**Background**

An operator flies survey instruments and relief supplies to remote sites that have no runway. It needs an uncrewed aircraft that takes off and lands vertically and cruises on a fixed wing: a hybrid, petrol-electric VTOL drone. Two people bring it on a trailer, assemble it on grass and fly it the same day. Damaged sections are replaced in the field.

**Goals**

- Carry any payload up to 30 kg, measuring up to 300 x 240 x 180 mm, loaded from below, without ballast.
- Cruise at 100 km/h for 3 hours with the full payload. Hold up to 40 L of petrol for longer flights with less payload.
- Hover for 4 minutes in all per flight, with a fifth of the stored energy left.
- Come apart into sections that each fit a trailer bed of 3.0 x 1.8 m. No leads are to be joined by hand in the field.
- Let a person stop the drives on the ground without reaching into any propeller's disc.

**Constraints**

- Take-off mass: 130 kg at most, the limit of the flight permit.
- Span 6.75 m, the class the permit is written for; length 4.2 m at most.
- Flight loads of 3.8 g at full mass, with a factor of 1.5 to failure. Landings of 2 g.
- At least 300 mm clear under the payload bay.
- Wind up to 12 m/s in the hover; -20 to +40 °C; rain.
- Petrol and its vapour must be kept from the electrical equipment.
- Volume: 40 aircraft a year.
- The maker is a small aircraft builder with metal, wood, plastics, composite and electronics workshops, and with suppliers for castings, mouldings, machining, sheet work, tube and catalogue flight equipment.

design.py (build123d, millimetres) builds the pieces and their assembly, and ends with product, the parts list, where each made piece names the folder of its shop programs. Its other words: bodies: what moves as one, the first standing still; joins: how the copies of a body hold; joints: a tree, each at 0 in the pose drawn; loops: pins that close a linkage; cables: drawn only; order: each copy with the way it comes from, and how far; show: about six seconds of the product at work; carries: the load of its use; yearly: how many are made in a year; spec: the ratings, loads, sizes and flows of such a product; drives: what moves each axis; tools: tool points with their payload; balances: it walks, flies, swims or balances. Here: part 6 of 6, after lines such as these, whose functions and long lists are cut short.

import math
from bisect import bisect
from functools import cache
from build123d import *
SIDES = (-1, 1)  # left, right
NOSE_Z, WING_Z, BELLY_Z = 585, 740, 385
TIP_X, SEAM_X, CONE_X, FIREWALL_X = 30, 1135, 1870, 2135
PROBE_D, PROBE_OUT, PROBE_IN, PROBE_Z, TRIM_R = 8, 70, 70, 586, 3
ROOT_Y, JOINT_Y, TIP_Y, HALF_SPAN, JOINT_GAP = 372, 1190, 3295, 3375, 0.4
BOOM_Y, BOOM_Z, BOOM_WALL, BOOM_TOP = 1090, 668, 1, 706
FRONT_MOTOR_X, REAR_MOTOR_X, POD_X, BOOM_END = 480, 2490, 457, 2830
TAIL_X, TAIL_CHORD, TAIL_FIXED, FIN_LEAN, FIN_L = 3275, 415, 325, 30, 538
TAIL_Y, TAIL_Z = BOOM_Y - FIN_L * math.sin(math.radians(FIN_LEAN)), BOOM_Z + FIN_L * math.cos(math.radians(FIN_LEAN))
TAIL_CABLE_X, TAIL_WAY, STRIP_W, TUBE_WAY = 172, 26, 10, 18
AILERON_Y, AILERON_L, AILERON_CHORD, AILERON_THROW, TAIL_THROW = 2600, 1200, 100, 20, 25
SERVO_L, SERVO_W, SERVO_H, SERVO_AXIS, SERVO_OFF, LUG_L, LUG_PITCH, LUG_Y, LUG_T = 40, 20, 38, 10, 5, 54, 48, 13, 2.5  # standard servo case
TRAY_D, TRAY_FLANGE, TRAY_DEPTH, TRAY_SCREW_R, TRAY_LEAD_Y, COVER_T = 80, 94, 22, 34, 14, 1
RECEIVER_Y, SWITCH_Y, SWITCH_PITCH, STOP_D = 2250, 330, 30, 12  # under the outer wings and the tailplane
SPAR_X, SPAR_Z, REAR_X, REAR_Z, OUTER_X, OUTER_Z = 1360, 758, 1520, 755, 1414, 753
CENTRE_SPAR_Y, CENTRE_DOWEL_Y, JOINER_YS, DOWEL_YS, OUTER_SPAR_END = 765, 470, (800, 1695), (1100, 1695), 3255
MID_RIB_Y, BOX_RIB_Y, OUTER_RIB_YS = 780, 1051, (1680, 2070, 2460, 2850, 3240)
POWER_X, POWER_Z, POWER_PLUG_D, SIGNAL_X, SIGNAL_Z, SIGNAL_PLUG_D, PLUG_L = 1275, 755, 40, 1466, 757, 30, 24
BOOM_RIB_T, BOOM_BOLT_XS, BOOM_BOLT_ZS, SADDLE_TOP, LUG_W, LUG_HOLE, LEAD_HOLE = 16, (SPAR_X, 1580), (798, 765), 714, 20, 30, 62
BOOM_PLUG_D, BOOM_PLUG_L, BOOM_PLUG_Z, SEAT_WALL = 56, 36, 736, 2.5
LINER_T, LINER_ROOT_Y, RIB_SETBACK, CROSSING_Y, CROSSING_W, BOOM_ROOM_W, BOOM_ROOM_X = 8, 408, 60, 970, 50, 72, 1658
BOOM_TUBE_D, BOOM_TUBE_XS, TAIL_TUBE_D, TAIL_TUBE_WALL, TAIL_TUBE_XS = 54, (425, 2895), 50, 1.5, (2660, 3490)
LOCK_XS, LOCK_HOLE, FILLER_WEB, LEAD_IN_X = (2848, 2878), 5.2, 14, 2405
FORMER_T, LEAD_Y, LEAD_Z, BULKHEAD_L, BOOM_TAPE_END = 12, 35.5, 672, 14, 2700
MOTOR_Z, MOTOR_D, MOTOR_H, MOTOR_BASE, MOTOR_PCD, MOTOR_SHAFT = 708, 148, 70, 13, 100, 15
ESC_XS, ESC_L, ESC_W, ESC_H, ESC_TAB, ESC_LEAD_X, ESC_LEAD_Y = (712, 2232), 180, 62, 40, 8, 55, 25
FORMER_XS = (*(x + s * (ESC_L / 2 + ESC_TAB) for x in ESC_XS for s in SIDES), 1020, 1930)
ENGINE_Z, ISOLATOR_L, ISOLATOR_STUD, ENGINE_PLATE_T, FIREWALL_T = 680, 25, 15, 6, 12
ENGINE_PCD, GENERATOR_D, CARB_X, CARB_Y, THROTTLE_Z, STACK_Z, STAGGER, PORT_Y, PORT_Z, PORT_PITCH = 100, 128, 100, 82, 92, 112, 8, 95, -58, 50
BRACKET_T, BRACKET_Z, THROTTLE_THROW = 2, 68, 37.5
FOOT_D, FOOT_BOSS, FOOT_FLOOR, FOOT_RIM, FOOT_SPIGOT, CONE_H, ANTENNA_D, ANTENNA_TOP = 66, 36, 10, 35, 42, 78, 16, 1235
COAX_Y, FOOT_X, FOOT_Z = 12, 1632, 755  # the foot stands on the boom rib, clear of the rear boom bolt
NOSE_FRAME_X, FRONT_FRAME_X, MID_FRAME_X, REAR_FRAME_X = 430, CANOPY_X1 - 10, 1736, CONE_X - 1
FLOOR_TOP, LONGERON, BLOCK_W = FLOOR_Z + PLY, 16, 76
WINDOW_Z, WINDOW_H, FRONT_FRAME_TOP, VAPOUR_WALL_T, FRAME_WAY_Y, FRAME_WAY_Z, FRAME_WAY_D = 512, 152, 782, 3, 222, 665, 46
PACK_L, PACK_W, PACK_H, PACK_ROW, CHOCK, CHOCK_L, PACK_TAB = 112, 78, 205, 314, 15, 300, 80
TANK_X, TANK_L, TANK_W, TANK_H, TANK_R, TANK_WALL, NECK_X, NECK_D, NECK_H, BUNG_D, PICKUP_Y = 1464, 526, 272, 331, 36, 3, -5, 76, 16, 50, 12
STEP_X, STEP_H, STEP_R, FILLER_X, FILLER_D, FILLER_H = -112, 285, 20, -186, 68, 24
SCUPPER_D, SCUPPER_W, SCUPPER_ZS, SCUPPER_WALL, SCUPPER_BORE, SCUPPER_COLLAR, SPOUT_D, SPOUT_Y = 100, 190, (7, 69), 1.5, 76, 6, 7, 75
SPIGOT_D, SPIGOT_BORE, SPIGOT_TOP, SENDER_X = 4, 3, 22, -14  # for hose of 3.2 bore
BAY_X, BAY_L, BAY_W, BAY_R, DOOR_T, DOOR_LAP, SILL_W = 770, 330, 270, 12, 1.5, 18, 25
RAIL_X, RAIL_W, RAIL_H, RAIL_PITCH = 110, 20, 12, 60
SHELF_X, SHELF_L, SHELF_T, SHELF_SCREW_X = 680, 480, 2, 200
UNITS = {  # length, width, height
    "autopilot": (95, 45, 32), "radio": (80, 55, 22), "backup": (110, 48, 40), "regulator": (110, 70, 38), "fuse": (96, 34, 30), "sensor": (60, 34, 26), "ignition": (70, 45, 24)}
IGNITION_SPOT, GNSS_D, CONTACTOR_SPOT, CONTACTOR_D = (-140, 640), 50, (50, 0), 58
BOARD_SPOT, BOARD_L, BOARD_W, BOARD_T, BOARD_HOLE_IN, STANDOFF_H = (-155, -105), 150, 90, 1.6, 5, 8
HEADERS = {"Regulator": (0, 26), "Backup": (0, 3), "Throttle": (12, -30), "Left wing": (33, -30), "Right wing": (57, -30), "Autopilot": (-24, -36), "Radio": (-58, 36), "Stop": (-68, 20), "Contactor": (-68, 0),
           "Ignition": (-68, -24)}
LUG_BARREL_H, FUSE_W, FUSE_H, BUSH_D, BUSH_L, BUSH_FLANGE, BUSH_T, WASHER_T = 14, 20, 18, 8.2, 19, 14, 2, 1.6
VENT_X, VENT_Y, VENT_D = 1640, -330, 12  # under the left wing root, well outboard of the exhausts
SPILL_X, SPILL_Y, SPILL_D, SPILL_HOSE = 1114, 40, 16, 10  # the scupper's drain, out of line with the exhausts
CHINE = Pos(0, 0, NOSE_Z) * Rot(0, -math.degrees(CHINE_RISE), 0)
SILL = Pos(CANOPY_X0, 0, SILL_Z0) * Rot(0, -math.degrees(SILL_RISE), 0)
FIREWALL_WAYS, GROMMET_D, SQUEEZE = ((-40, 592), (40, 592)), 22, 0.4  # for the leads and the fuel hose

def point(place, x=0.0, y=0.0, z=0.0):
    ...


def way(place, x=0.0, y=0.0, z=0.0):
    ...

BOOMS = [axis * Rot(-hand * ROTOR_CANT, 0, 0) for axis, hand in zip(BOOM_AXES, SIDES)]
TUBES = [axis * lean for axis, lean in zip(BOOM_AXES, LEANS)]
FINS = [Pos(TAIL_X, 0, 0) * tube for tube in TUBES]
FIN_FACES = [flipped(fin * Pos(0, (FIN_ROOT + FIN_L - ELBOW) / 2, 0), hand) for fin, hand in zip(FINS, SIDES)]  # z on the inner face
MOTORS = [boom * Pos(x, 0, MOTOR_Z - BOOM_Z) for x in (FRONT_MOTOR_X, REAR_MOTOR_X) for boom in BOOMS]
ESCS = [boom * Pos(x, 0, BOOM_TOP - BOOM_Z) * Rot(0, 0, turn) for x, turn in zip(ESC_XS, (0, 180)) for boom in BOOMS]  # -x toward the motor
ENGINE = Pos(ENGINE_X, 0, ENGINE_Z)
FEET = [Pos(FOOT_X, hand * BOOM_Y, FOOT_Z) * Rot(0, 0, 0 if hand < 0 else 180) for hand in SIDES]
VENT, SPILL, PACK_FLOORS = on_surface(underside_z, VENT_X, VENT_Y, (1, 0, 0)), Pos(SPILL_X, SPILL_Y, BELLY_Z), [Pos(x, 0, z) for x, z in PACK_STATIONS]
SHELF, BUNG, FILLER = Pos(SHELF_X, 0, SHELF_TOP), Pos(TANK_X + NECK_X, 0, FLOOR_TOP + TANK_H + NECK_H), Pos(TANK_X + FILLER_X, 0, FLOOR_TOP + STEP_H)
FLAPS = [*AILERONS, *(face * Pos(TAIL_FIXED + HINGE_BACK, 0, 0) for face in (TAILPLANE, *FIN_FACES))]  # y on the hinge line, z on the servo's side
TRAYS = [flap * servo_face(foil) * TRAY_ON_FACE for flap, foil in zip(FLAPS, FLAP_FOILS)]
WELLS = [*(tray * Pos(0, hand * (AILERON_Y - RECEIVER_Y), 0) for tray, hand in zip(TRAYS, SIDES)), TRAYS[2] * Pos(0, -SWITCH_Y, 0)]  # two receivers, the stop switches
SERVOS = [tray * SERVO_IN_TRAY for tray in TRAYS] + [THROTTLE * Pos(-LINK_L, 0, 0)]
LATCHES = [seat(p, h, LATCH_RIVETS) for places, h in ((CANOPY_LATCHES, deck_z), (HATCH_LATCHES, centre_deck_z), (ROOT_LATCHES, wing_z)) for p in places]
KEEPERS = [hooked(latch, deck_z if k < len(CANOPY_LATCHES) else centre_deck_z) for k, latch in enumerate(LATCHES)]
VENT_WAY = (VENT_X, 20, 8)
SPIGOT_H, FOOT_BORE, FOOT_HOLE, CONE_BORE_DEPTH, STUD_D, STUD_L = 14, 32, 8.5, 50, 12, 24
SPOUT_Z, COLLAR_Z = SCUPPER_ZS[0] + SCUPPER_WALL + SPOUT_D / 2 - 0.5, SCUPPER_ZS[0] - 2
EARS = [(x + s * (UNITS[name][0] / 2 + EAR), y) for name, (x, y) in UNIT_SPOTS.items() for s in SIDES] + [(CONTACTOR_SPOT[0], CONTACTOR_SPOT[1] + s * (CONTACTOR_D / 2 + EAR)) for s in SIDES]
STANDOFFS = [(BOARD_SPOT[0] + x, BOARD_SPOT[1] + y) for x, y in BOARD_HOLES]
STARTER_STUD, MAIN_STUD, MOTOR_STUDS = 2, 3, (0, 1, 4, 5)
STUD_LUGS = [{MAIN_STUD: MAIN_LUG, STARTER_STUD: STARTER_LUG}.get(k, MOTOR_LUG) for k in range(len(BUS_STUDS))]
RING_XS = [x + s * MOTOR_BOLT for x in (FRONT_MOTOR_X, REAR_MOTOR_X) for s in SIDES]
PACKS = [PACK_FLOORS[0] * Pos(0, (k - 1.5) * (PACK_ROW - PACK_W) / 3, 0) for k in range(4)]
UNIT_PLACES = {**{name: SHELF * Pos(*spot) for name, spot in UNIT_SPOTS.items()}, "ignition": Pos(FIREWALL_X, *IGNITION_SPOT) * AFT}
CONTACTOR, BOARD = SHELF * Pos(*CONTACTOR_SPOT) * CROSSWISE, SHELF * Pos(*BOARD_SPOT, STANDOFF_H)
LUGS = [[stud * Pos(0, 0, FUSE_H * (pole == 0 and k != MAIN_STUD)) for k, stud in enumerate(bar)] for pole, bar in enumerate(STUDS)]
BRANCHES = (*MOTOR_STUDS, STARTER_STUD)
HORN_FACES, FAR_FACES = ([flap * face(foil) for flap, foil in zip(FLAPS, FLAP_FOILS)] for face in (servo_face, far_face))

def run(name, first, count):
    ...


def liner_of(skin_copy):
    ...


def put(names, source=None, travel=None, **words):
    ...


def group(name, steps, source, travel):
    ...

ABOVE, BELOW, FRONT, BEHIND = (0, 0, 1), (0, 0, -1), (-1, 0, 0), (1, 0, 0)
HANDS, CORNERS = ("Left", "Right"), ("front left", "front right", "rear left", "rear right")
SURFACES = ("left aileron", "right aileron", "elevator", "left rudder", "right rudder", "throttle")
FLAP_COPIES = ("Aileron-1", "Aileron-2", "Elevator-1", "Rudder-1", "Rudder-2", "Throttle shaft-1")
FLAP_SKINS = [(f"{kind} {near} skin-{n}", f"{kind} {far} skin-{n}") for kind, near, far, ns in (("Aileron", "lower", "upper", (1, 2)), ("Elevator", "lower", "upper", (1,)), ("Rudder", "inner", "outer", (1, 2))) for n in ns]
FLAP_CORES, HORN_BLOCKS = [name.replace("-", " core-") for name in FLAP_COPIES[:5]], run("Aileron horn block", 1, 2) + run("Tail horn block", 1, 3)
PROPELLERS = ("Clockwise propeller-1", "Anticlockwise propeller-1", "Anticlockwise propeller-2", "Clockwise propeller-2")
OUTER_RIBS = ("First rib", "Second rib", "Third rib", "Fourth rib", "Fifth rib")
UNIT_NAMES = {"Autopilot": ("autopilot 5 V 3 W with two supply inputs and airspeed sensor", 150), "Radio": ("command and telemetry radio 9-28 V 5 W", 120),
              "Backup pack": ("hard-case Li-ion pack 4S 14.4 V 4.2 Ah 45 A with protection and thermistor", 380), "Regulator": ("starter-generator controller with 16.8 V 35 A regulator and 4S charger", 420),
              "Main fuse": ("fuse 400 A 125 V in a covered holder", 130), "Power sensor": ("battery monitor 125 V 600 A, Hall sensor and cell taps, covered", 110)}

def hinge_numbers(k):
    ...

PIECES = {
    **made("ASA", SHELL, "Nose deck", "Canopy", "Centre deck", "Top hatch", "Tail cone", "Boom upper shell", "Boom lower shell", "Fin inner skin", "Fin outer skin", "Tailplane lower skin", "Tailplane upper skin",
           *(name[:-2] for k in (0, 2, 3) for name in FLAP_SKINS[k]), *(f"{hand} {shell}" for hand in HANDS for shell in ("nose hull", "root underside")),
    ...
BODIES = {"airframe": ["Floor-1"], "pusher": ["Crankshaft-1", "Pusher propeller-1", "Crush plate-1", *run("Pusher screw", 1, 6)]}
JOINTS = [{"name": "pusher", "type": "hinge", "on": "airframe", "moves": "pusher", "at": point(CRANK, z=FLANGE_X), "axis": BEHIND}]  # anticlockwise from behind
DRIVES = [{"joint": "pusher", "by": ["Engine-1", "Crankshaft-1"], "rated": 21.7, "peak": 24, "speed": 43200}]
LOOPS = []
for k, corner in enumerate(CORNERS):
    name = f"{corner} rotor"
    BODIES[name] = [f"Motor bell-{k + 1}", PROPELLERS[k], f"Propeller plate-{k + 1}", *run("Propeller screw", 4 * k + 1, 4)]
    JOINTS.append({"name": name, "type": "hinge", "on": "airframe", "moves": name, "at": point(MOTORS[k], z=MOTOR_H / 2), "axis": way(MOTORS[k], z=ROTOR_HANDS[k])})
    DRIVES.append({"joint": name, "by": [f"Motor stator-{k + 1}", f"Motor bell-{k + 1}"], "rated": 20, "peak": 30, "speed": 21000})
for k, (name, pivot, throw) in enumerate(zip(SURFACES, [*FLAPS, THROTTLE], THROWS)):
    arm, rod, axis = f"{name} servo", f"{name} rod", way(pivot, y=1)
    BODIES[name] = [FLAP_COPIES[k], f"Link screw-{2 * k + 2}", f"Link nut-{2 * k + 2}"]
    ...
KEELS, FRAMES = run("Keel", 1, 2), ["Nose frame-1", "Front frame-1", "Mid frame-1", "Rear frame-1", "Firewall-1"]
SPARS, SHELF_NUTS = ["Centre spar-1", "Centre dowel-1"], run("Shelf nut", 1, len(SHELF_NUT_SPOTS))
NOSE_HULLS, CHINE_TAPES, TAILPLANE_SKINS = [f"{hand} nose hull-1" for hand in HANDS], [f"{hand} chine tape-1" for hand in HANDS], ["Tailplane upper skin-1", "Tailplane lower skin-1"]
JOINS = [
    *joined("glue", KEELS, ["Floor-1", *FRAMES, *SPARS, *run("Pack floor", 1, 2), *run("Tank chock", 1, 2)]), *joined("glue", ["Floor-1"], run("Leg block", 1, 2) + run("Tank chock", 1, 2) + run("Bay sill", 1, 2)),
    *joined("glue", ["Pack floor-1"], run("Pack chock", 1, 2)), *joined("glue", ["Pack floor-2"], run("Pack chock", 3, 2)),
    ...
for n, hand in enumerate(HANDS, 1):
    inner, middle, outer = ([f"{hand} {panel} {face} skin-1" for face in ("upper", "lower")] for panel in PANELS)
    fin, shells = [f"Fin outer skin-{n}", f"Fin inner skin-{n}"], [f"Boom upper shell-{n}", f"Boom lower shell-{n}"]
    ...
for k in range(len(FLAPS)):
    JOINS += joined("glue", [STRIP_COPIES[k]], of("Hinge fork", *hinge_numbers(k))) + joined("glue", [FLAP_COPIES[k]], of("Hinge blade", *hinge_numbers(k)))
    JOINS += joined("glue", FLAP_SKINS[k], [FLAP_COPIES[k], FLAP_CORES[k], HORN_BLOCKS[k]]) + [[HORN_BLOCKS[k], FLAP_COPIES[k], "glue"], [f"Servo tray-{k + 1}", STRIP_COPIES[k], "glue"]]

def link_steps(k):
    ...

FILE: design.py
def surface_steps(k):
    """Hinges, control surface, horn, servo, cover and link."""
    aft, out, n = way(FLAPS[k], 1), way(TRAYS[k], z=1), k + 1
    sandwich = [put(FLAP_COPIES[k]), put(HORN_BLOCKS[k], aft, 30), put(FLAP_SKINS[k][0], out, 30), put(FLAP_SKINS[k][1], way(FAR_FACES[k], z=1), 30), put(FLAP_CORES[k], in_place="poured")]
    return [*(put([f"Hinge fork-{h}", f"Hinge blade-{h}"], aft, 40) for h in hinge_numbers(k)), *group(SURFACES[k], sandwich, aft, 150), put(f"Horn-{n}", out, 30), put(run("Horn screw", 2 * n - 1, 2), out, 30),
            put([f"Servo-{n}", f"Servo arm-{n}"], out, 50), put(f"Servo cover-{n}", out, 40), put(run("Cover screw", 4 * n - 3, 4), out, 20), *link_steps(k)]


def skin_steps(skin_copy, out, fittings=()):
    """A skin takes its fittings and its liner, and then goes on from outside."""
    inward = [-v for v in out]
    return group(skin_copy.replace("-", " lined "), [put(skin_copy), *(put(name, inward, 60) for name in (*fittings, liner_of(skin_copy)))], out, 100)


def tray_steps(k, skin_copy):
    return skin_steps(skin_copy, way(FLAPS[k], z=1), [f"Servo tray-{k + 1}"] + [f"Well-{k + 1}"] * (k < len(WELLS)))


def well_steps(k):
    """A cover, with its receiver or its switches."""
    out, back, n = way(WELLS[k], z=1), way(WELLS[k], z=-1), k + 1
    steps = [put("Switch cover-1"), put(run("Stop switch", 1, 2), back, 30), put(run("Switch nut", 1, 2), out, 30)] if k == 2 else [
        put(f"Receiver cover-{n}"), put(f"Satellite receiver-{n}", back, 20), put(run("Receiver screw", 2 * n - 1, 2), out, 20), put(run("Receiver nut", 2 * n - 1, 2), back, 30)]
    return [*group(f"well cover {n}", steps, out, 40), put(run("Cover screw", 4 * (len(TRAYS) + k) + 1, 4), out, 20)]


def latch_steps(n):
    """A latch is riveted on shut, so that it sets its own keeper."""
    out, own = way(LATCHES[n - 1], z=1), run("Shell rivet", 2 * n - 1, 2) if n < 7 else run("Skin rivet", 2 * n - 13, 2)
    return [put([f"Latch-{n}", f"Keeper-{n}"], out, 30), put(own, out, 20), put(run("Shell rivet", 11 + 2 * n, 2), way(KEEPERS[n - 1], z=1), 20)]


def inner_wing_steps(n):
    hand, out, back = HANDS[n - 1], (0, SIDES[n - 1], 0), (0, -SIDES[n - 1], 0)
    return [*group(f"{hand} inner wing", [
        put(f"Spar sleeve-{n}"), put(f"Mid rib-{n}", back, 450), put(f"Box rib-{n}", out, 180), put(f"Boom rib-{n}", out, 150), put(f"Rear spar-{n}", out, 850), put(f"Bolt block-{n}", back, 100),
        put(f"Root doubler-{n}", back, 40), put(f"Root rib-{n}", back, 30), put(f"End rib-{n}", out, 30), put([f"Power plug-{n}", f"Signal plug-{n}"], out, 50), put(f"Signal socket-{n + 2}", back, 40),
        put(f"Socket seat-{n}", FRONT, 40), put(f"Boom socket-{n}", ABOVE, 60), put(f"{hand} inner tape-1", FRONT, 30), *skin_steps(f"{hand} inner lower skin-1", BELOW, [f"{hand} inner lower cloth-1"]),
        *skin_steps(f"{hand} inner upper skin-1", ABOVE, [f"{hand} inner upper cloth-1", *run("Latch pad", 2 * n - 1, 2)]),
        put(f"Antenna foot-{n}", ABOVE, 40), put(f"Foot screw-{n}", ABOVE, 80), put(f"Antenna cone-{n}", ABOVE, 40), put(f"Cone screw-{n}", way(FEET[n - 1], y=-1), 20), put(f"Antenna-{n}", ABOVE, 40)], out, 450),
        put(f"Wing bolt-{n}", BELOW, 60)]


def outer_wing_steps(n):
    hand, out, back = HANDS[n - 1], (0, SIDES[n - 1], 0), (0, -SIDES[n - 1], 0)
    return group(f"{hand} outer wing", [
        put(f"Outer spar-{n}"), *(put(f"{rib}-{n}", out, OUTER_SPAR_END + 30 - y) for rib, y in zip(OUTER_RIBS, OUTER_RIB_YS)),
        put(f"Splice link-{n + 2}", back, 510), put(f"Splice link-{n}", back, 40), put(f"Joint rib-{n}", back, 30), put([f"Wing joiner-{n}", f"Outer dowel-{n}"], back, 530),
        put(f"Joiner insert-{n}", back, 490), put(f"Joiner plug-{n}", back, 320), put(f"Signal plug-{n + 2}", out, 50), put(f"{hand} outer tape-1", FRONT, 30), *skin_steps(f"{hand} middle upper skin-1", ABOVE), *skin_steps(f"{hand} middle lower skin-1", BELOW),
        *skin_steps(f"{hand} outer upper skin-1", ABOVE), put(f"Aileron spar-{n}", BELOW, 60), put(run("Bay rib", 2 * n - 1, 2), BELOW, 60), *tray_steps(n - 1, f"{hand} outer lower skin-1"),
        put(f"{hand} wing tip-1", out, 40), put(f"{hand} tip tail-1", BEHIND, 30), *surface_steps(n - 1), *well_steps(n - 1)], out, 420)


def boom_steps(n):
    fittings = sorted([*zip(RING_XS, run("Motor ring", 4 * n - 3, 4)), *zip(BOOM_BOLT_XS, run("Saddle", 2 * n - 1, 2)), *zip(FORMER_XS, run("Former", 6 * n - 5, 6))])
    above, below = way(BOOMS[n - 1], z=1), way(BOOMS[n - 1], z=-1)
    steps = [put(f"Boom tube-{n}"), *(put(name, BEHIND, round(BOOM_TUBE_XS[1] + 30 - x)) for x, name in fittings), put(f"Tube grommet-{n}", way(TUBES[n - 1], z=1), 30),
             put(f"Plug seat-{n}", ABOVE, 40), put(f"Boom plug-{n}", ABOVE, 30),
             *group(f"tail socket {n}", [put(f"Boom bulkhead-{n}"), put(f"Signal socket-{n + 4}", FRONT, 20)], BEHIND, 280), put(f"Boom lower shell-{n}", below, 80),
             put(f"Boom tape-{n}", in_place="threaded"), put(f"Boom upper shell-{n}", above, 100)]
    for m in (n, n + 2):
        steps += [put([f"Motor base-{m}", f"Motor stator-{m}", *run("Motor bearing", 2 * m - 1, 2), f"Motor bell-{m}"], above, 50), put(run("Motor screw", 4 * m - 3, 4), below, 100),
                  put(f"Motor controller-{m}", above, 50), put(run("Tapping screw", 2 * m - 1, 2), above, 60)]
    return [*group(f"{HANDS[n - 1]} boom", steps, BELOW, 200), put(f"Front boom bolt-{n}", ABOVE, 130), put(f"Rear boom bolt-{n}", ABOVE, 130)]


def fin_steps(n):
    up, inner = way(FINS[n - 1], y=1), way(FIN_FACES[n - 1], z=1)
    ribs = sorted(run("Tail rib", 2 * n + 3, 2), reverse=n == 1)
    return group(f"{HANDS[n - 1]} fin", [
        put(f"Tail tube-{n}"), put(f"Tube filler-{n}", FRONT, 250), *group(f"tail plug {n}", [put(f"Tail bulkhead-{n}"), put(f"Signal plug-{n + 4}", BEHIND, 30)], FRONT, 40),
        put(f"Fin root-{n}", BEHIND, 320), put(f"Tube grommet-{n + 2}", up, 50), put(f"Fin heel-{n}", BEHIND, 40), put(f"Fin spar-{n}", up, 100), *(put(rib, up, 420) for rib in ribs),
        put(f"Fin tape-{n}", FRONT, 30), *skin_steps(f"Fin outer skin-{n}", way(FIN_FACES[n - 1], z=-1)), put(f"Rudder spar-{n}", inner, 60), *tray_steps(n + 2, f"Fin inner skin-{n}")],
        way(FINS[n - 1], y=-1), 100)


def bar_steps(n):
    return group(f"bus bar {n}", [put(f"Bus bar-{n}"), put([*run("Bar nut", len(BRANCHES) * (n - 1) + 1, len(BRANCHES)), f"Main nut-{n}"], BELOW, 10)], ABOVE, 60)


def under_rim(names, bar, lift, shift):
    """In through the hood's open middle, and out under its notched rim."""
    return put(names, path=[[0, 0, lift], [-SIDES[bar] * shift, 0, 0], [0, 0, 60]][not lift:])


TAIL_STEPS = [
    put("Tail spar-1"), put("Tail rib-2", (0, 1, 0), 700), put("Tail rib-1", (0, 1, 0), 350), put("Tail rib-3", (0, -1, 0), 700), put("Tail rib-4", (0, -1, 0), 350),
    put("Tailplane tape-1", FRONT, 30), *skin_steps("Tailplane upper skin-1", ABOVE), put("Elevator spar-1", BELOW, 60), *tray_steps(2, "Tailplane lower skin-1"),
    *(step for n, hand in enumerate(SIDES, 1) for step in (put(f"Elbow-{n}", (0, hand, 0), 80), put(f"Elbow tail-{n}", BEHIND, 30), *fin_steps(n))),
    *surface_steps(2), *surface_steps(3), *surface_steps(4), *well_steps(2)]
SHELF_STEPS = [
    put("Shelf-1"), put(SHELF_NUTS, BELOW, 10), put([f"{name}-1" for name in UNIT_NAMES] + ["Contactor-1", *run("Standoff", 1, len(STANDOFFS)), *run("Bus post", 1, 4)], ABOVE, 90), put("Servo board-1", ABOVE, 90),
    put(run("Unit screw", 1, len(EARS + STANDOFFS)), ABOVE, 90), put(run("Bus screw", 1, 4), BELOW, 20),
    *bar_steps(1), *bar_steps(2), put(run("Bus screw", 5, 4), ABOVE, 60), put("Bus hood-1", ABOVE, 90), put(run("Unit screw", len(EARS + STANDOFFS) + 1, 2), ABOVE, 90)]
LEAD_STEPS = [
    under_rim([*run("Cable lug", 1, 4), "Starter lug-1", "Main lug-2"], 1, FUSE_H, 17), under_rim("Main lug-1", 0, FUSE_H, 17), put(run("Lug screw", 1, 5) + run("Main screw", 1, 2), ABOVE, 60),
    under_rim([*run("Motor fuse", 1, 4), "Starter fuse-1"], 0, 0, 4), under_rim([*run("Fuse lug", 1, 4), "Starter fuse lug-1"], 0, 0, 14), *(put(run(name, 1, 5), ABOVE, 60) for name in ("Fuse bush", "Fuse washer", "Fuse screw")),
    put("Bus lid-1", ABOVE, 20), put(run("Lid screw", 1, 2), ABOVE, 20)]
TANK_STEPS = [
    put("Tank tray-1"), put(run("Tank bearer", 1, 3), BELOW, 20), put("Tank-1", ABOVE, 40), put(["Step strap-1", "Tank strap-1"], in_place="threaded"),
    *group("scupper", [put("Scupper-1"), put("Scupper grommet-1", ABOVE, 80)], ABOVE, 40), put(["Tank bung-1", "Filler cap-1"], ABOVE, 380)]
ENGINE_STEPS = [
    put(["Engine-1", "Crankshaft-1", "Throttle shaft-1", *run("Intake stack", 1, 2)]), put("Engine plate-1", FRONT, 30), put(run("Engine screw", 1, 4), FRONT, 30),
    put("Throttle bracket-1", ABOVE, 120), put(run("Bracket screw", 1, 2), ABOVE, 120), put(["Servo-6", "Servo arm-6"], (0, -1, 0), 120), put(run("Servo screw", 1, 2), (0, -1, 0), 20), put(run("Servo nut", 1, 2), (0, 1, 0), 10),
    *link_steps(5), put(run("Exhaust gasket", 1, 2), BELOW, 20),
    *(step for n in (1, 2) for step in group(f"exhaust {n}", [put(f"Exhaust flange-{n}"), put(f"Exhaust pipe-{n}", BELOW, 20)], BELOW, 30)), put(run("Exhaust screw", 1, 4), BELOW, 30)]
ORDER = [
    put("Floor-1"), put(KEELS, ABOVE, 420), put(run("Tank chock", 1, 2) + run("Side chock", 1, 2), ABOVE, 420), put("Front frame-1", FRONT, 880), put("Nose frame-1", FRONT, 220), put("Mid frame-1", BEHIND, 460), put("Rear frame-1", BEHIND, 300), put("Firewall-1", BEHIND, 30),
    put(run("Tee nut", 1, 12) + run("Tee nut", 17, 6), ABOVE, 20), put("Longeron-1", (0, -1, 0), 150), put("Longeron-2", (0, 1, 0), 150), put(run("Leg block", 1, 2) + run("Bay sill", 1, 2) + run("Tank sill", 1, 2), BELOW, 40),
    put("Pack floor-1", ABOVE, 460), put("Pack floor-2", path=[[0, 0, 40], [0, -460, 0]]), put(run("Pack chock", 1, 4), ABOVE, 560), put("Vapour wall-1", ABOVE, 430), put(run("Frame grommet", 1, 2), FRONT, 30),
    put(run("Grommet", 1, 2) + run("Tee nut", 13, 4), FRONT, 30), put(run("Isolator", 1, 4), BEHIND, 30),
    *(put(name, ABOVE, 560) for name in run("Lift pack", 1, 4)), put("Pack strap-1", in_place="threaded"),
    put(SPARS, (0, -1, 0), 1000), put(run("Hatch rail", 1, 2), ABOVE, 100), *(put(f"Spar doubler-{n}", (0, hand, 0), 620) for n, hand in enumerate(SIDES, 1)),
    *group("belly", [put(NOSE_HULLS[0]), put(NOSE_HULLS[1], (0, 1, 0), 40), put("Keel tape-1", ABOVE, 60), put("Nose tip-1", way(CHINE, z=1), 80), put("Airspeed probe-1", FRONT, 100)], BELOW, 600), put(CHINE_TAPES, in_place="threaded"),
    put("Centre hull-1", BELOW, 450), put("Drain grommet-1", BELOW, 20), put("Tail cone-1", BEHIND, 320),
    put(run("Leg bow", 1, 2), BELOW, 30), put(run("Leg bolt", 1, 8), BELOW, 60),
    *group("payload door", [put("Payload door-1"), put(run("Payload rail", 1, 2), ABOVE, 20), put(run("Rail bolt", 1, 4), BELOW, 20)], BELOW, 40), put(run("Door screw", 1, 4), BELOW, 40),
    *group("shelf", SHELF_STEPS, ABOVE, 350), put(run("Shelf screw", 1, 4), ABOVE, 350), *LEAD_STEPS,
    *(step for n, hand in enumerate(SIDES, 1) for step in (
        put(f"Side rib-{n}", (0, hand, 0), 500), put(f"Stub doubler-{n}", (0, hand, 0), 420), put(f"Stub rib-{n}", (0, hand, 0), 420), put([f"Power socket-{n}", f"Signal socket-{n}"], (0, -hand, 0), 40),
        put(f"{HANDS[n - 1]} root underside-1", BELOW, 40), put(f"{HANDS[n - 1]} root cove-1", in_place="poured"))), put("Vent grommet-1", way(VENT, z=-1), 20),
    *group("nose deck", [put("Nose deck-1"), put("Canopy seal-1", BELOW, 300)], ABOVE, 400), put("Centre deck-1", ABOVE, 200), put([f"{hand} stub core-1" for hand in HANDS], in_place="poured"),
    *group("tank", TANK_STEPS, BELOW, 420), put("Tank door-1", BELOW, 20), put(run("Door screw", 5, 6), BELOW, 40), put("Ignition unit-1", BEHIND, 40), put(run("Ignition screw", 1, 2), BEHIND, 40),
    *group("engine", ENGINE_STEPS, BEHIND, 40), put(run("Isolator screw", 1, 4), BEHIND, 25),
    *(step for n in (1, 2) for step in inner_wing_steps(n) + outer_wing_steps(n) + boom_steps(n)),
    *group("tail", TAIL_STEPS, BEHIND, 260), *(step for n, tube in enumerate(TUBES, 1) for step in (put(run("Lock bolt", 2 * n - 1, 2), way(tube, z=1), 80), put(run("Lock nut", 2 * n - 1, 2), way(tube, z=-1), 20))),
    *group("canopy", [put("Canopy-1"), put("Canopy liner-1", way(SILL, z=-1), 250)], way(SILL, z=1), 300),
    *group("top hatch", [put("Top hatch-1"), put("Hatch liner-1", BELOW, 60)], ABOVE, 60), *(step for n in range(1, len(LATCHES) + 1) for step in latch_steps(n)),
    *(put(names, way(motor, z=1), 40) for k, motor in enumerate(MOTORS) for names in (PROPELLERS[k], f"Propeller plate-{k + 1}", run("Propeller screw", 4 * k + 1, 4))),

    put("Pusher propeller-1", BEHIND, 40), put("Crush plate-1", BEHIND, 30), put(run("Pusher screw", 1, 6), BEHIND, 70)]

# Electrics
# 89 V rail: four 6S packs in series, 250 A in the hover and 590 A for seconds, by a close pair of 35 mm2 leads through the 400 A fuse, the battery monitor and the contactor to the bus bars under their hood.
#   The pair plugs into the packs. The plus lead, 810 long, and the cell taps lie in bights that are let out for the rear station, where the plus lead needs 740.
#   The monitor also reads the packs' cells and thermistors, and reports to the autopilot.
#   Each lift motor has its own 150 A fuse, 16 mm2 pair through the root and boom plugs, 200 A controller and three phase leads; it needs no encoder or brake.
#   A 50 A fuse and a 4 mm2 pair feed the regulator, which cranks the engine by its starter-generator at the autopilot's command.
# 12 to 16.8 V: the regulator, 35 A, and the 4S backup pack, 45 A, which it keeps charged. Each reaches the servo board by a 4 mm2 pair, and diodes there join them twice over, into two rails.
#   Servo rail, 24 A with all six stalled: each servo has its own 5 A fuse and its own wires, in the wing harnesses and the throttle lead.
#   Flight rail, 3 A: a fuse each for the radio and both 5 V converters, and two each for the contactor's coil and the ignition unit.
# 5 V: two converters of 1 A, one for each input of the autopilot. It feeds and reads the two satellite receivers with their compasses, far from the lift leads in the outer wings, and the tank's level sender.
#   The board's lead brings it the engine's speed and the backup pack's voltage, and takes its commands to servos and controllers. The airspeed probe reaches it by a hose.
# Command link: a serial lead joins radio and autopilot; two coaxial leads pass the root plugs to the antennas.
# Stop: two locking switches under the tailplane, reached standing behind the aircraft, outside all five discs. One lies in the coil's supply, the other in that of the ignition unit.
#   From take-off to landing the autopilot bridges each of these two loops on the board, by a MOSFET with a fuse of its own, which stays on for 10 s without it:
#   a contact that opens in flight, or a loop that is shorted, stops nothing and is reported. On the ground the bridges are off, and the switches cut the drives.
#   The autopilot can cut either supply behind both paths, on a command by radio too; these MOSFETs stay on while it restarts.
# Plugs at the wing roots, the booms, the outer wings and the tail tubes mate as these slide home. Each panel and boom gets its harness before it is shut.
# Fuel: the tank is filled under the top hatch, in a scupper that drains through the belly. A hose from its pickup and cock feeds both carburettors, which have their own pumps.
#   The vent hose starts in the air at the tank's crown, and ends under the left wing root. To lower the tank, three hoses and the sender's plug are pulled off through the top hatch.

RED, DARK, HOSE = "#b3261e rubber", "black rubber", "#d8c86a rubber"
MAIN_LEAD, MOTOR_LEAD, HARNESS, WIRE, LEAD_PITCH, BIGHT_X, HOSE_Z = 10, 8, 7, 3, 14, 720, 802
POLES, XT60_PITCH = ((1, RED), (-1, DARK)), 7.2


def cable(d, finish, *corners):
    """A cable on the airframe, straight between its corners and bent round them."""
    corners = [Vector(c) for c in corners]
    headings = [(b - a).normalized() for a, b in zip(corners, corners[1:])]
    marks = [(corners[0], headings[0])]
    for corner, before, after in zip(corners[1:], headings, headings[1:]):
        back = 3.15 * d * math.tan(math.radians(before.get_angle(after)) / 2)
        marks += [(corner - before * back, before), (corner + after * back, after)]
    marks.append((corners[-1], headings[-1]))
    marks = [mark for mark, following in zip(marks, marks[1:]) if (following[0] - mark[0]).length > 0.5] + marks[-1:]
    return {"d": d, "finish": finish, "through": [["airframe", [round(v, 2) for v in spot], [round(v, 4) for v in heading]] for spot, heading in marks]}


def rise(spot, z):
    return spot, (*spot[:2], z)


def hop(a, b, z, *by):
    return *rise(a, z), *((*spot, z) for spot in by), *rise(b, z)[::-1]


def socket(name, end, y=0):
    length, _, height = UNITS[name]
    return point(UNIT_PLACES[name], end * length / 4, y, height + 6)


def header(name, pin=0):
    return point(BOARD * Pos(pin * XT60_PITCH / 2, 0), *HEADERS[name], BOARD_T)


def pole(k, side):
    return point(PACKS[k], PACK_L / 2 - 20, side * 7, PACK_H + 14)


def barrel(bar, stud):
    return point(LUGS[bar][stud], STUD_LUGS[stud][4], 0, LUG_BARREL_H)


def past_frame(hand, y, z):
    """Beside the keel and through the front frame's grommet, y and z off its middle."""
    return [(x, hand * (FRAME_WAY_Y + y), FRAME_WAY_Z + z) for x in (FRONT_FRAME_X - 55, FRONT_FRAME_X + 40)]


def outboard(start, hand, high, y, z, x=SHELF_X):
    """From the shelf up to high, out over the keel at x, and through the front frame."""
    return *rise(start, high), (x, hand * (FRAME_WAY_Y + y), high), *past_frame(hand, y, z)


def lead_into(place):
    """The last stretch of a lead, over the liner into a tray or a well."""
    return [point(place, -TRAY_D / 2 - 18, TRAY_LEAD_Y, -LINER_T - 5), point(place, -SERVO_L / 2, TRAY_LEAD_Y, -SERVO_W / 2)]


def lift_cables(k):
    """From the bus bars through one wing and its boom to both lift motors."""
    hand, boom = SIDES[k], BOOMS[k]
    at = lambda x, y, z: (x, hand * y, z)
    beside = lambda x, y, z: point(boom, x, y, z - BOOM_Z)
    cables, r = [], BOOM_PLUG_D / 2
    for aft, esc, stud in zip(SIDES, ESCS[k::2], MOTOR_STUDS[:2] if hand < 0 else MOTOR_STUDS[:1:-1]):
        x, y, foot = POWER_X + aft * LEAD_PITCH / 2, -5 * aft, point(esc, ESC_LEAD_X)[0]
        for bar, (side, finish) in enumerate(POLES):
            z, start = POWER_Z - side * LEAD_PITCH / 2, barrel(bar, stud)
            cables += [cable(MOTOR_LEAD, finish, *outboard(start, hand, 726 + 5 * aft - 5 * side, y, 8 - 4.5 * side, start[0]), at(x, FRAME_WAY_Y + y, z), at(x, INSIDE_PLUG, z)),
                       cable(MOTOR_LEAD, finish, at(x, OUTSIDE_PLUG, z), at(x, BOOM_Y - r + 1, z)),
                       cable(MOTOR_LEAD, finish, at(POWER_X + aft * (r - 3), BOOM_Y + hand * side * 13, 710), beside(POWER_X + aft * 62, side * 24, 700), beside(POWER_X + aft * 135, side * LEAD_Y, LEAD_Z + 2),
                             beside(POWER_X + aft * 175, side * LEAD_Y, LEAD_Z), beside(foot, side * LEAD_Y, LEAD_Z), beside(foot, side * ESC_LEAD_Y, BOOM_TOP))]
        cables += [cable(6, DARK, point(esc, -ESC_L / 2, y, 11), point(esc, MOTOR_D / 2 - 2 - abs(point(esc)[0] - (FRONT_MOTOR_X, REAR_MOTOR_X)[aft > 0]), y, 11)) for y in (-8, 0, 8)]
        cables.append(cable(WIRE, DARK, at(POWER_X + aft * r, BOOM_Y - hand * 3, 710), beside(POWER_X + aft * 62, -17, 706), beside(POWER_X + aft * 150, -33, 682), beside(foot - aft * 6.5, -33, 682), beside(foot - aft * 6.5, -ESC_LEAD_Y, BOOM_TOP)))
    return cables


def wing_cables(k):
    """From the shelf through one wing to its antenna, boom, receiver and aileron."""
    hand, foot = SIDES[k], FEET[k]
    at = lambda x, y, z: (x, hand * y, z)
    to_root = lambda y, x, z: [at(SPAR_X + 30, FRAME_WAY_Y + y, 690 + z), at(SIGNAL_X + x, FRAME_WAY_Y + y, SIGNAL_Z + z), at(SIGNAL_X + x, INSIDE_PLUG, SIGNAL_Z + z)]
    inner, outer = (JOINT_Y + s * (PLUG_L + JOINT_GAP / 2) for s in SIDES)
    return [
        cable(HARNESS, DARK, *outboard(header(HANDS[k] + " wing"), hand, 690 + 12 * k, 0, -7, 575), *to_root(0, 0, -4)),
        cable(4, DARK, *outboard(socket("autopilot", 1, 4 * hand), hand, 684, -9, -5, 560 + 6 * hand), *to_root(-9, 6, 4)),
        cable(WIRE, DARK, *outboard(socket("radio", 1, 8 * hand), hand, 676, -15, -2, 586), *to_root(-15, 0, 8)),
        cable(WIRE, DARK, at(SIGNAL_X + 7, OUTSIDE_PLUG, SIGNAL_Z), at(SIGNAL_X + 7, BOOM_Y - 16, SIGNAL_Z), at(REAR_X - 20, BOOM_Y - 16, 738), point(foot, 0, COAX_Y, -15), point(foot, 0, COAX_Y, 30), point(foot, 0, 0, 70),
              point(foot, 0, 0, FOOT_RIM + CONE_H - STUD_L)),
        cable(6, DARK, at(SIGNAL_X - 5, OUTSIDE_PLUG, SIGNAL_Z + 3), at(SIGNAL_X - 5, CROSSING_Y - 12, SIGNAL_Z + 3), at(SPAR_X + 30, CROSSING_Y - 4, 792.5), at(SPAR_X - 22, CROSSING_Y + 4, 791.5), at(POWER_X, CROSSING_Y + 12, 770),
              at(POWER_X, BOOM_Y - BOOM_PLUG_D / 2, 769)),
        cable(6, DARK, at(SIGNAL_X, OUTSIDE_PLUG, SIGNAL_Z - 5), at(SIGNAL_X, inner, SIGNAL_Z - 5)),
        cable(4, DARK, at(SIGNAL_X, outer, SIGNAL_Z + 2), at(SIGNAL_X, OUTER_RIB_YS[2] + 20, SIGNAL_Z + 2), *lead_into(TRAYS[k])),
        cable(4, DARK, at(SIGNAL_X, outer, SIGNAL_Z - 2), at(SIGNAL_X, RECEIVER_Y - 110, SIGNAL_Z - 2), *lead_into(WELLS[k]))]


def tail_cables(k):
    """From the boom's plug to its rudder, and on to the elevator (left) or the stop switches (right)."""
    boom, tube, fin, cables = BOOMS[k], TUBES[k], FINS[k], []
    beside = lambda x, y, z: point(boom, x, y, z - BOOM_Z)
    for side, place in zip(SIDES, (TRAYS[3 + k], (TRAYS[2], WELLS[2])[k])):
        y, z = -34.8 + 2.1 * side, 2.1 * side
        in_boom = [(LEAD_IN_X + z, 0, 50), (LEAD_IN_X + z, 0, -z), (TAIL_TUBE_XS[0] - JOINT_GAP - PLUG_L, 0, -z)]
        in_tail = [(TAIL_TUBE_XS[0] + PLUG_L, 0, 2.1), (TAIL_TUBE_XS[0] + 60, 0, 2.1), (LOCK_XS[0] - 50, FILLER_WEB, 2.1), (TAIL_X, FILLER_WEB, 2.1), (TAIL_X + 60, 0, 17.5), (TAIL_X + 135, 0, 17.5),
                   (TAIL_X + TAIL_CABLE_X, 0, 2.1), (TAIL_X + TAIL_CABLE_X, 220, 2.1)]
        onward = [point(fin, TAIL_CABLE_X, FIN_L, z), (TAIL_X + TAIL_CABLE_X, point(place)[1] + SIDES[k] * 70, TAIL_Z)] if side > 0 else []
        cables += [cable(4, DARK, beside(POWER_X + 12 - 2 * side, -24, 709), beside(POWER_X + 36 - 2 * side, y, 688), beside(POWER_X + 66, y, 663.5), beside(LEAD_IN_X - 58, y, 663.5), *(point(tube, *spot) for spot in in_boom)),
                   cable(4, DARK, *(point(tube, x, u, v * side) for x, u, v in in_tail), *onward, *lead_into(place))]
    return cables


def to_engine(y, z, out_y, out_z):
    """From the front frame along the left keel, in through its window and up to the firewall's grommet."""
    return (1200, -FRAME_WAY_Y - y, 650 + z), (1960, -FRAME_WAY_Y - y, 610 + z), (2020 + y, LEADS_OUT[0] + out_y, LEADS_OUT[1] + out_z)


POSTS = [point(CONTACTOR, x, 0, 72) for x in (-14, 14)]
LEADS_OUT, HOSE_OUT = FIREWALL_WAYS
INSIDE_PLUG, OUTSIDE_PLUG = (ROOT_Y + s * (PLUG_L + JOINT_GAP / 2) for s in SIDES)
CABLES = [
    *(cable(MAIN_LEAD, RED, *hop(pole(k, 1), pole(k + 1, -1), 750)) for k in range(3)),
    cable(MAIN_LEAD, RED, *hop(pole(0, -1), socket("fuse", -1), 765, (BIGHT_X, pole(0, -1)[1]), (BIGHT_X, -55), (560, -55))),
    cable(MAIN_LEAD, RED, *hop(socket("fuse", 1), socket("sensor", -1), 730)),
    cable(MAIN_LEAD, RED, *hop(socket("sensor", 1, -3), POSTS[0], 730)),
    cable(MAIN_LEAD, RED, *hop(POSTS[1], barrel(0, MAIN_STUD), 730)),
    cable(MAIN_LEAD, DARK, *rise(pole(3, 1), 765), (400, 11, 765), (470, 11, 765), (540, 11, 742), *rise(barrel(1, MAIN_STUD), 742)[::-1]),
    *(cable(WIRE, DARK, *hop(point(pack, PACK_L / 2 - 14, 0, PACK_H + 14), socket("sensor", 1, 6), 736 - 4 * k, (450, 24), (520, 24), (540, 60), (BIGHT_X + 30, 60), (BIGHT_X + 30, 24))) for k, pack in enumerate(PACKS)),  # cell taps and thermistors
    cable(WIRE, DARK, *hop(socket("sensor", -1, 7), socket("autopilot", 1, -9), 680)),
    *(cable(5, finish, *hop(barrel(bar, STARTER_STUD), socket("regulator", 1, 12 - 6 * bar), 712, (800 + 6 * bar, -30))) for bar, finish in enumerate((RED, DARK))),
    *(lead for k in (0, 1) for lead in lift_cables(k) + wing_cables(k) + tail_cables(k)),
    *(cable(5, finish, *hop(socket("regulator", -1, 3 * side), header("Regulator", side), 725 - 3 * side)) for side, finish in POLES),
    *(cable(5, finish, *hop(socket("backup", -1, -4 * side), header("Backup", side), 713 - 3 * side, (575, 20), (575, header("Backup")[1]))) for side, finish in POLES),
    *(cable(WIRE, finish, *hop(socket("regulator", -1, 12 - 2 * side), socket("backup", 1, 2 * side), 688 + 2 * side)) for side, finish in POLES),  # charging
    cable(WIRE, DARK, *hop(socket("regulator", -1, -10), socket("autopilot", -1, 9), 696, (575, -30), (575, 40))),  # start command
    cable(6, DARK, *hop(socket("autopilot", -1, -6), header("Autopilot"), 684, (455, 20), (455, -40))),
    cable(WIRE, DARK, *hop(socket("radio", -1, 8), header("Radio"), 672, (446, 90), (446, -30))),
    cable(WIRE, DARK, *hop(socket("radio", -1, -8), socket("autopilot", -1, 4), 676)),  # command and telemetry
    cable(WIRE, DARK, *rise(header("Contactor"), 655), (500, -56, 655), (600, -45, 655), (690, -32, 655), point(CONTACTOR, -8, CONTACTOR_D / 2 - 1, 33)),
    cable(4, DARK, *rise(header("Stop"), 664), (570, -30, 664), (570, FRAME_WAY_Y + 9, 664), *past_frame(1, 9, -7), (SPAR_X + 30, FRAME_WAY_Y + 9, 694), (SIGNAL_X - 6, FRAME_WAY_Y + 9, SIGNAL_Z + 4), (SIGNAL_X - 6, INSIDE_PLUG, SIGNAL_Z + 4)),
    cable(WIRE, DARK, *outboard(socket("autopilot", 1, 9), 1, 672, -6, -12, 548), (1150, 192, 653), (1200, 185, 716), (1260, 149, 720), (1405, 149, 720), (1445, 149, 750), (1445, 75, 750), (1445, 50, 786),
          *rise(point(BUNG, SENDER_X, 0, 10), 786)[::-1]),  # fuel level
    cable(4, HOSE, (PROBE_IN, 0, PROBE_Z), (130, 0, PROBE_Z), (225, 30, 730), (290, 30, 785), (440, 62, 785), *rise(socket("autopilot", -1), 740)[::-1]),
    cable(HARNESS, DARK, *outboard(socket("regulator", 1, -8), -1, 700, 10, -8, 790), *to_engine(10, 0, 3.5, 0), point(ENGINE, 24, LEADS_OUT[0] + 3.5, LEADS_OUT[1] - ENGINE_Z), point(ENGINE, 24, -25, -58)),
    cable(4, DARK, *outboard(header("Ignition"), -1, 660, 2, -15, 480), *to_engine(2, -8, -4, -3), (FIREWALL_X + 48, LEADS_OUT[0] - 4, LEADS_OUT[1] - 3), (FIREWALL_X + 48, *socket("ignition", 1)[1:]), socket("ignition", 1)),
    cable(5, DARK, socket("ignition", -1), (FIREWALL_X + 54, *socket("ignition", -1)[1:]), point(ENGINE, 23, -GENERATOR_D / 2 + 2, -15)),  # to the coils, from the pickup
    cable(WIRE, DARK, *outboard(header("Throttle"), -1, 668, -7, -12, 545), *to_engine(-7, -4, -4, 3), (FIREWALL_X + 11, LEADS_OUT[0] - 4, LEADS_OUT[1] + 3), (FIREWALL_X + 11, 58, 680),
          point(SERVOS[-1], -22, 58, -30), point(SERVOS[-1], -22, 58), point(SERVOS[-1], -22, SERVO_OFF + SERVO_H)),
    *(cable(6, DARK, point(ENGINE, 33, hand * 59, 24), point(ENGINE, 30, hand * 226, 40), point(ENGINE, CARB_X + hand * STAGGER, hand * 226, 0), point(ENGINE, CARB_X + hand * STAGGER, hand * 196, 0)) for hand in SIDES),
    cable(6, HOSE, *rise(point(BUNG, 0, PICKUP_Y, SPIGOT_TOP), HOSE_Z), (REAR_X + 30, 20, HOSE_Z - 8), (MID_FRAME_X + 10, 40, 765), (CONE_X - 40, *HOSE_OUT), point(ENGINE, 22, HOSE_OUT[0], HOSE_OUT[1] - ENGINE_Z),
          point(ENGINE, 22, CARB_Y, -70), point(ENGINE, 22, CARB_Y, THROTTLE_Z - 8), point(ENGINE, CARB_X - 23, CARB_Y, THROTTLE_Z - 8)),
    cable(6, HOSE, *rise(point(BUNG, 0, -PICKUP_Y, SPIGOT_TOP), HOSE_Z), (REAR_X + 30, -20, HOSE_Z - 8), (VENT_X, -100, 775), (VENT_X, -220, WING_Z + VENT_WAY[1]),
          point(VENT, z=WING_Z + VENT_WAY[1] - VENT.position.Z), point(VENT, z=-6)),
    cable(SPILL_HOSE, HOSE, point(FILLER, 0, SPOUT_Y, SPOUT_Z), point(FILLER, 0, SPOUT_Y + 37, SPOUT_Z), point(FILLER, -80, SPOUT_Y + 37, SPOUT_Z - 4), (SPILL_X, SPILL_Y, FLOOR_TOP + STEP_H), point(SPILL, z=-8)),
    cable(6, HOSE, *(point(ENGINE, CARB_X + 14, hand * (CARB_Y - 21), THROTTLE_Z - 16) for hand in SIDES))]


def spun(lift, push):
    return {**{f"{corner} rotor": lift for corner in CORNERS}, "pusher": push}


def steered(roll, pitch, yaw, throttle):
    return dict(zip(SURFACES, (roll, -roll, pitch, yaw, -yaw, throttle)))


product = {
    "name": "Hybrid VTOL fixed-wing drone, 6.75 m span",
    "yearly": 40,
    "balances": True,
    "pieces": PIECES,
    "bodies": BODIES,
    "joins": JOINS,
    "joints": JOINTS,
    "loops": LOOPS,
    "drives": DRIVES,
    "tools": [{"on": "Payload rail-1", "at": (BAY_X, 0, BELLY_Z + RAIL_H), "payload_kg": 30}],
    "carries": [{"on": run("Payload rail", 1, 2), "newtons": 300}],
    "cables": CABLES,
    "order": ORDER,
    "show": [
        {"move": {**spun(1080, 180), **steered(0, 0, 0, -THROTTLE_THROW)}, "seconds": 1.5, "steady": True},
        {"move": {**spun(2160, 1080), **steered(0, -TAIL_THROW, 0, THROTTLE_THROW)}, "seconds": 1.5, "steady": True},
        {"move": {**spun(2520, 1800), **steered(AILERON_THROW, TAIL_THROW, TAIL_THROW, THROTTLE_THROW)}, "seconds": 1, "steady": True},
        {"move": {**spun(2520, 2520), **steered(-AILERON_THROW, 0, -TAIL_THROW, 0)}, "seconds": 1, "steady": True},
        {"move": {**spun(2520, 3240), **steered(0, 0, 0, 0)}, "seconds": 1, "steady": True}],
    "spec": {
        "size": [3760, 2 * HALF_SPAN, None], "volts": 89,
        "grams": 87000,
        "loads": [{"on": "Motor base-1", "newtons": 550, "way": way(MOTORS[0], z=1)}],  # a lift rotor's full thrust
        "flows": [{"of": "petrol", "bar": 0.1, "in": point(BUNG, 0, PICKUP_Y, 2 - TANK_H), "out": point(BUNG, 0, PICKUP_Y, 12), "bore": 3}]}}
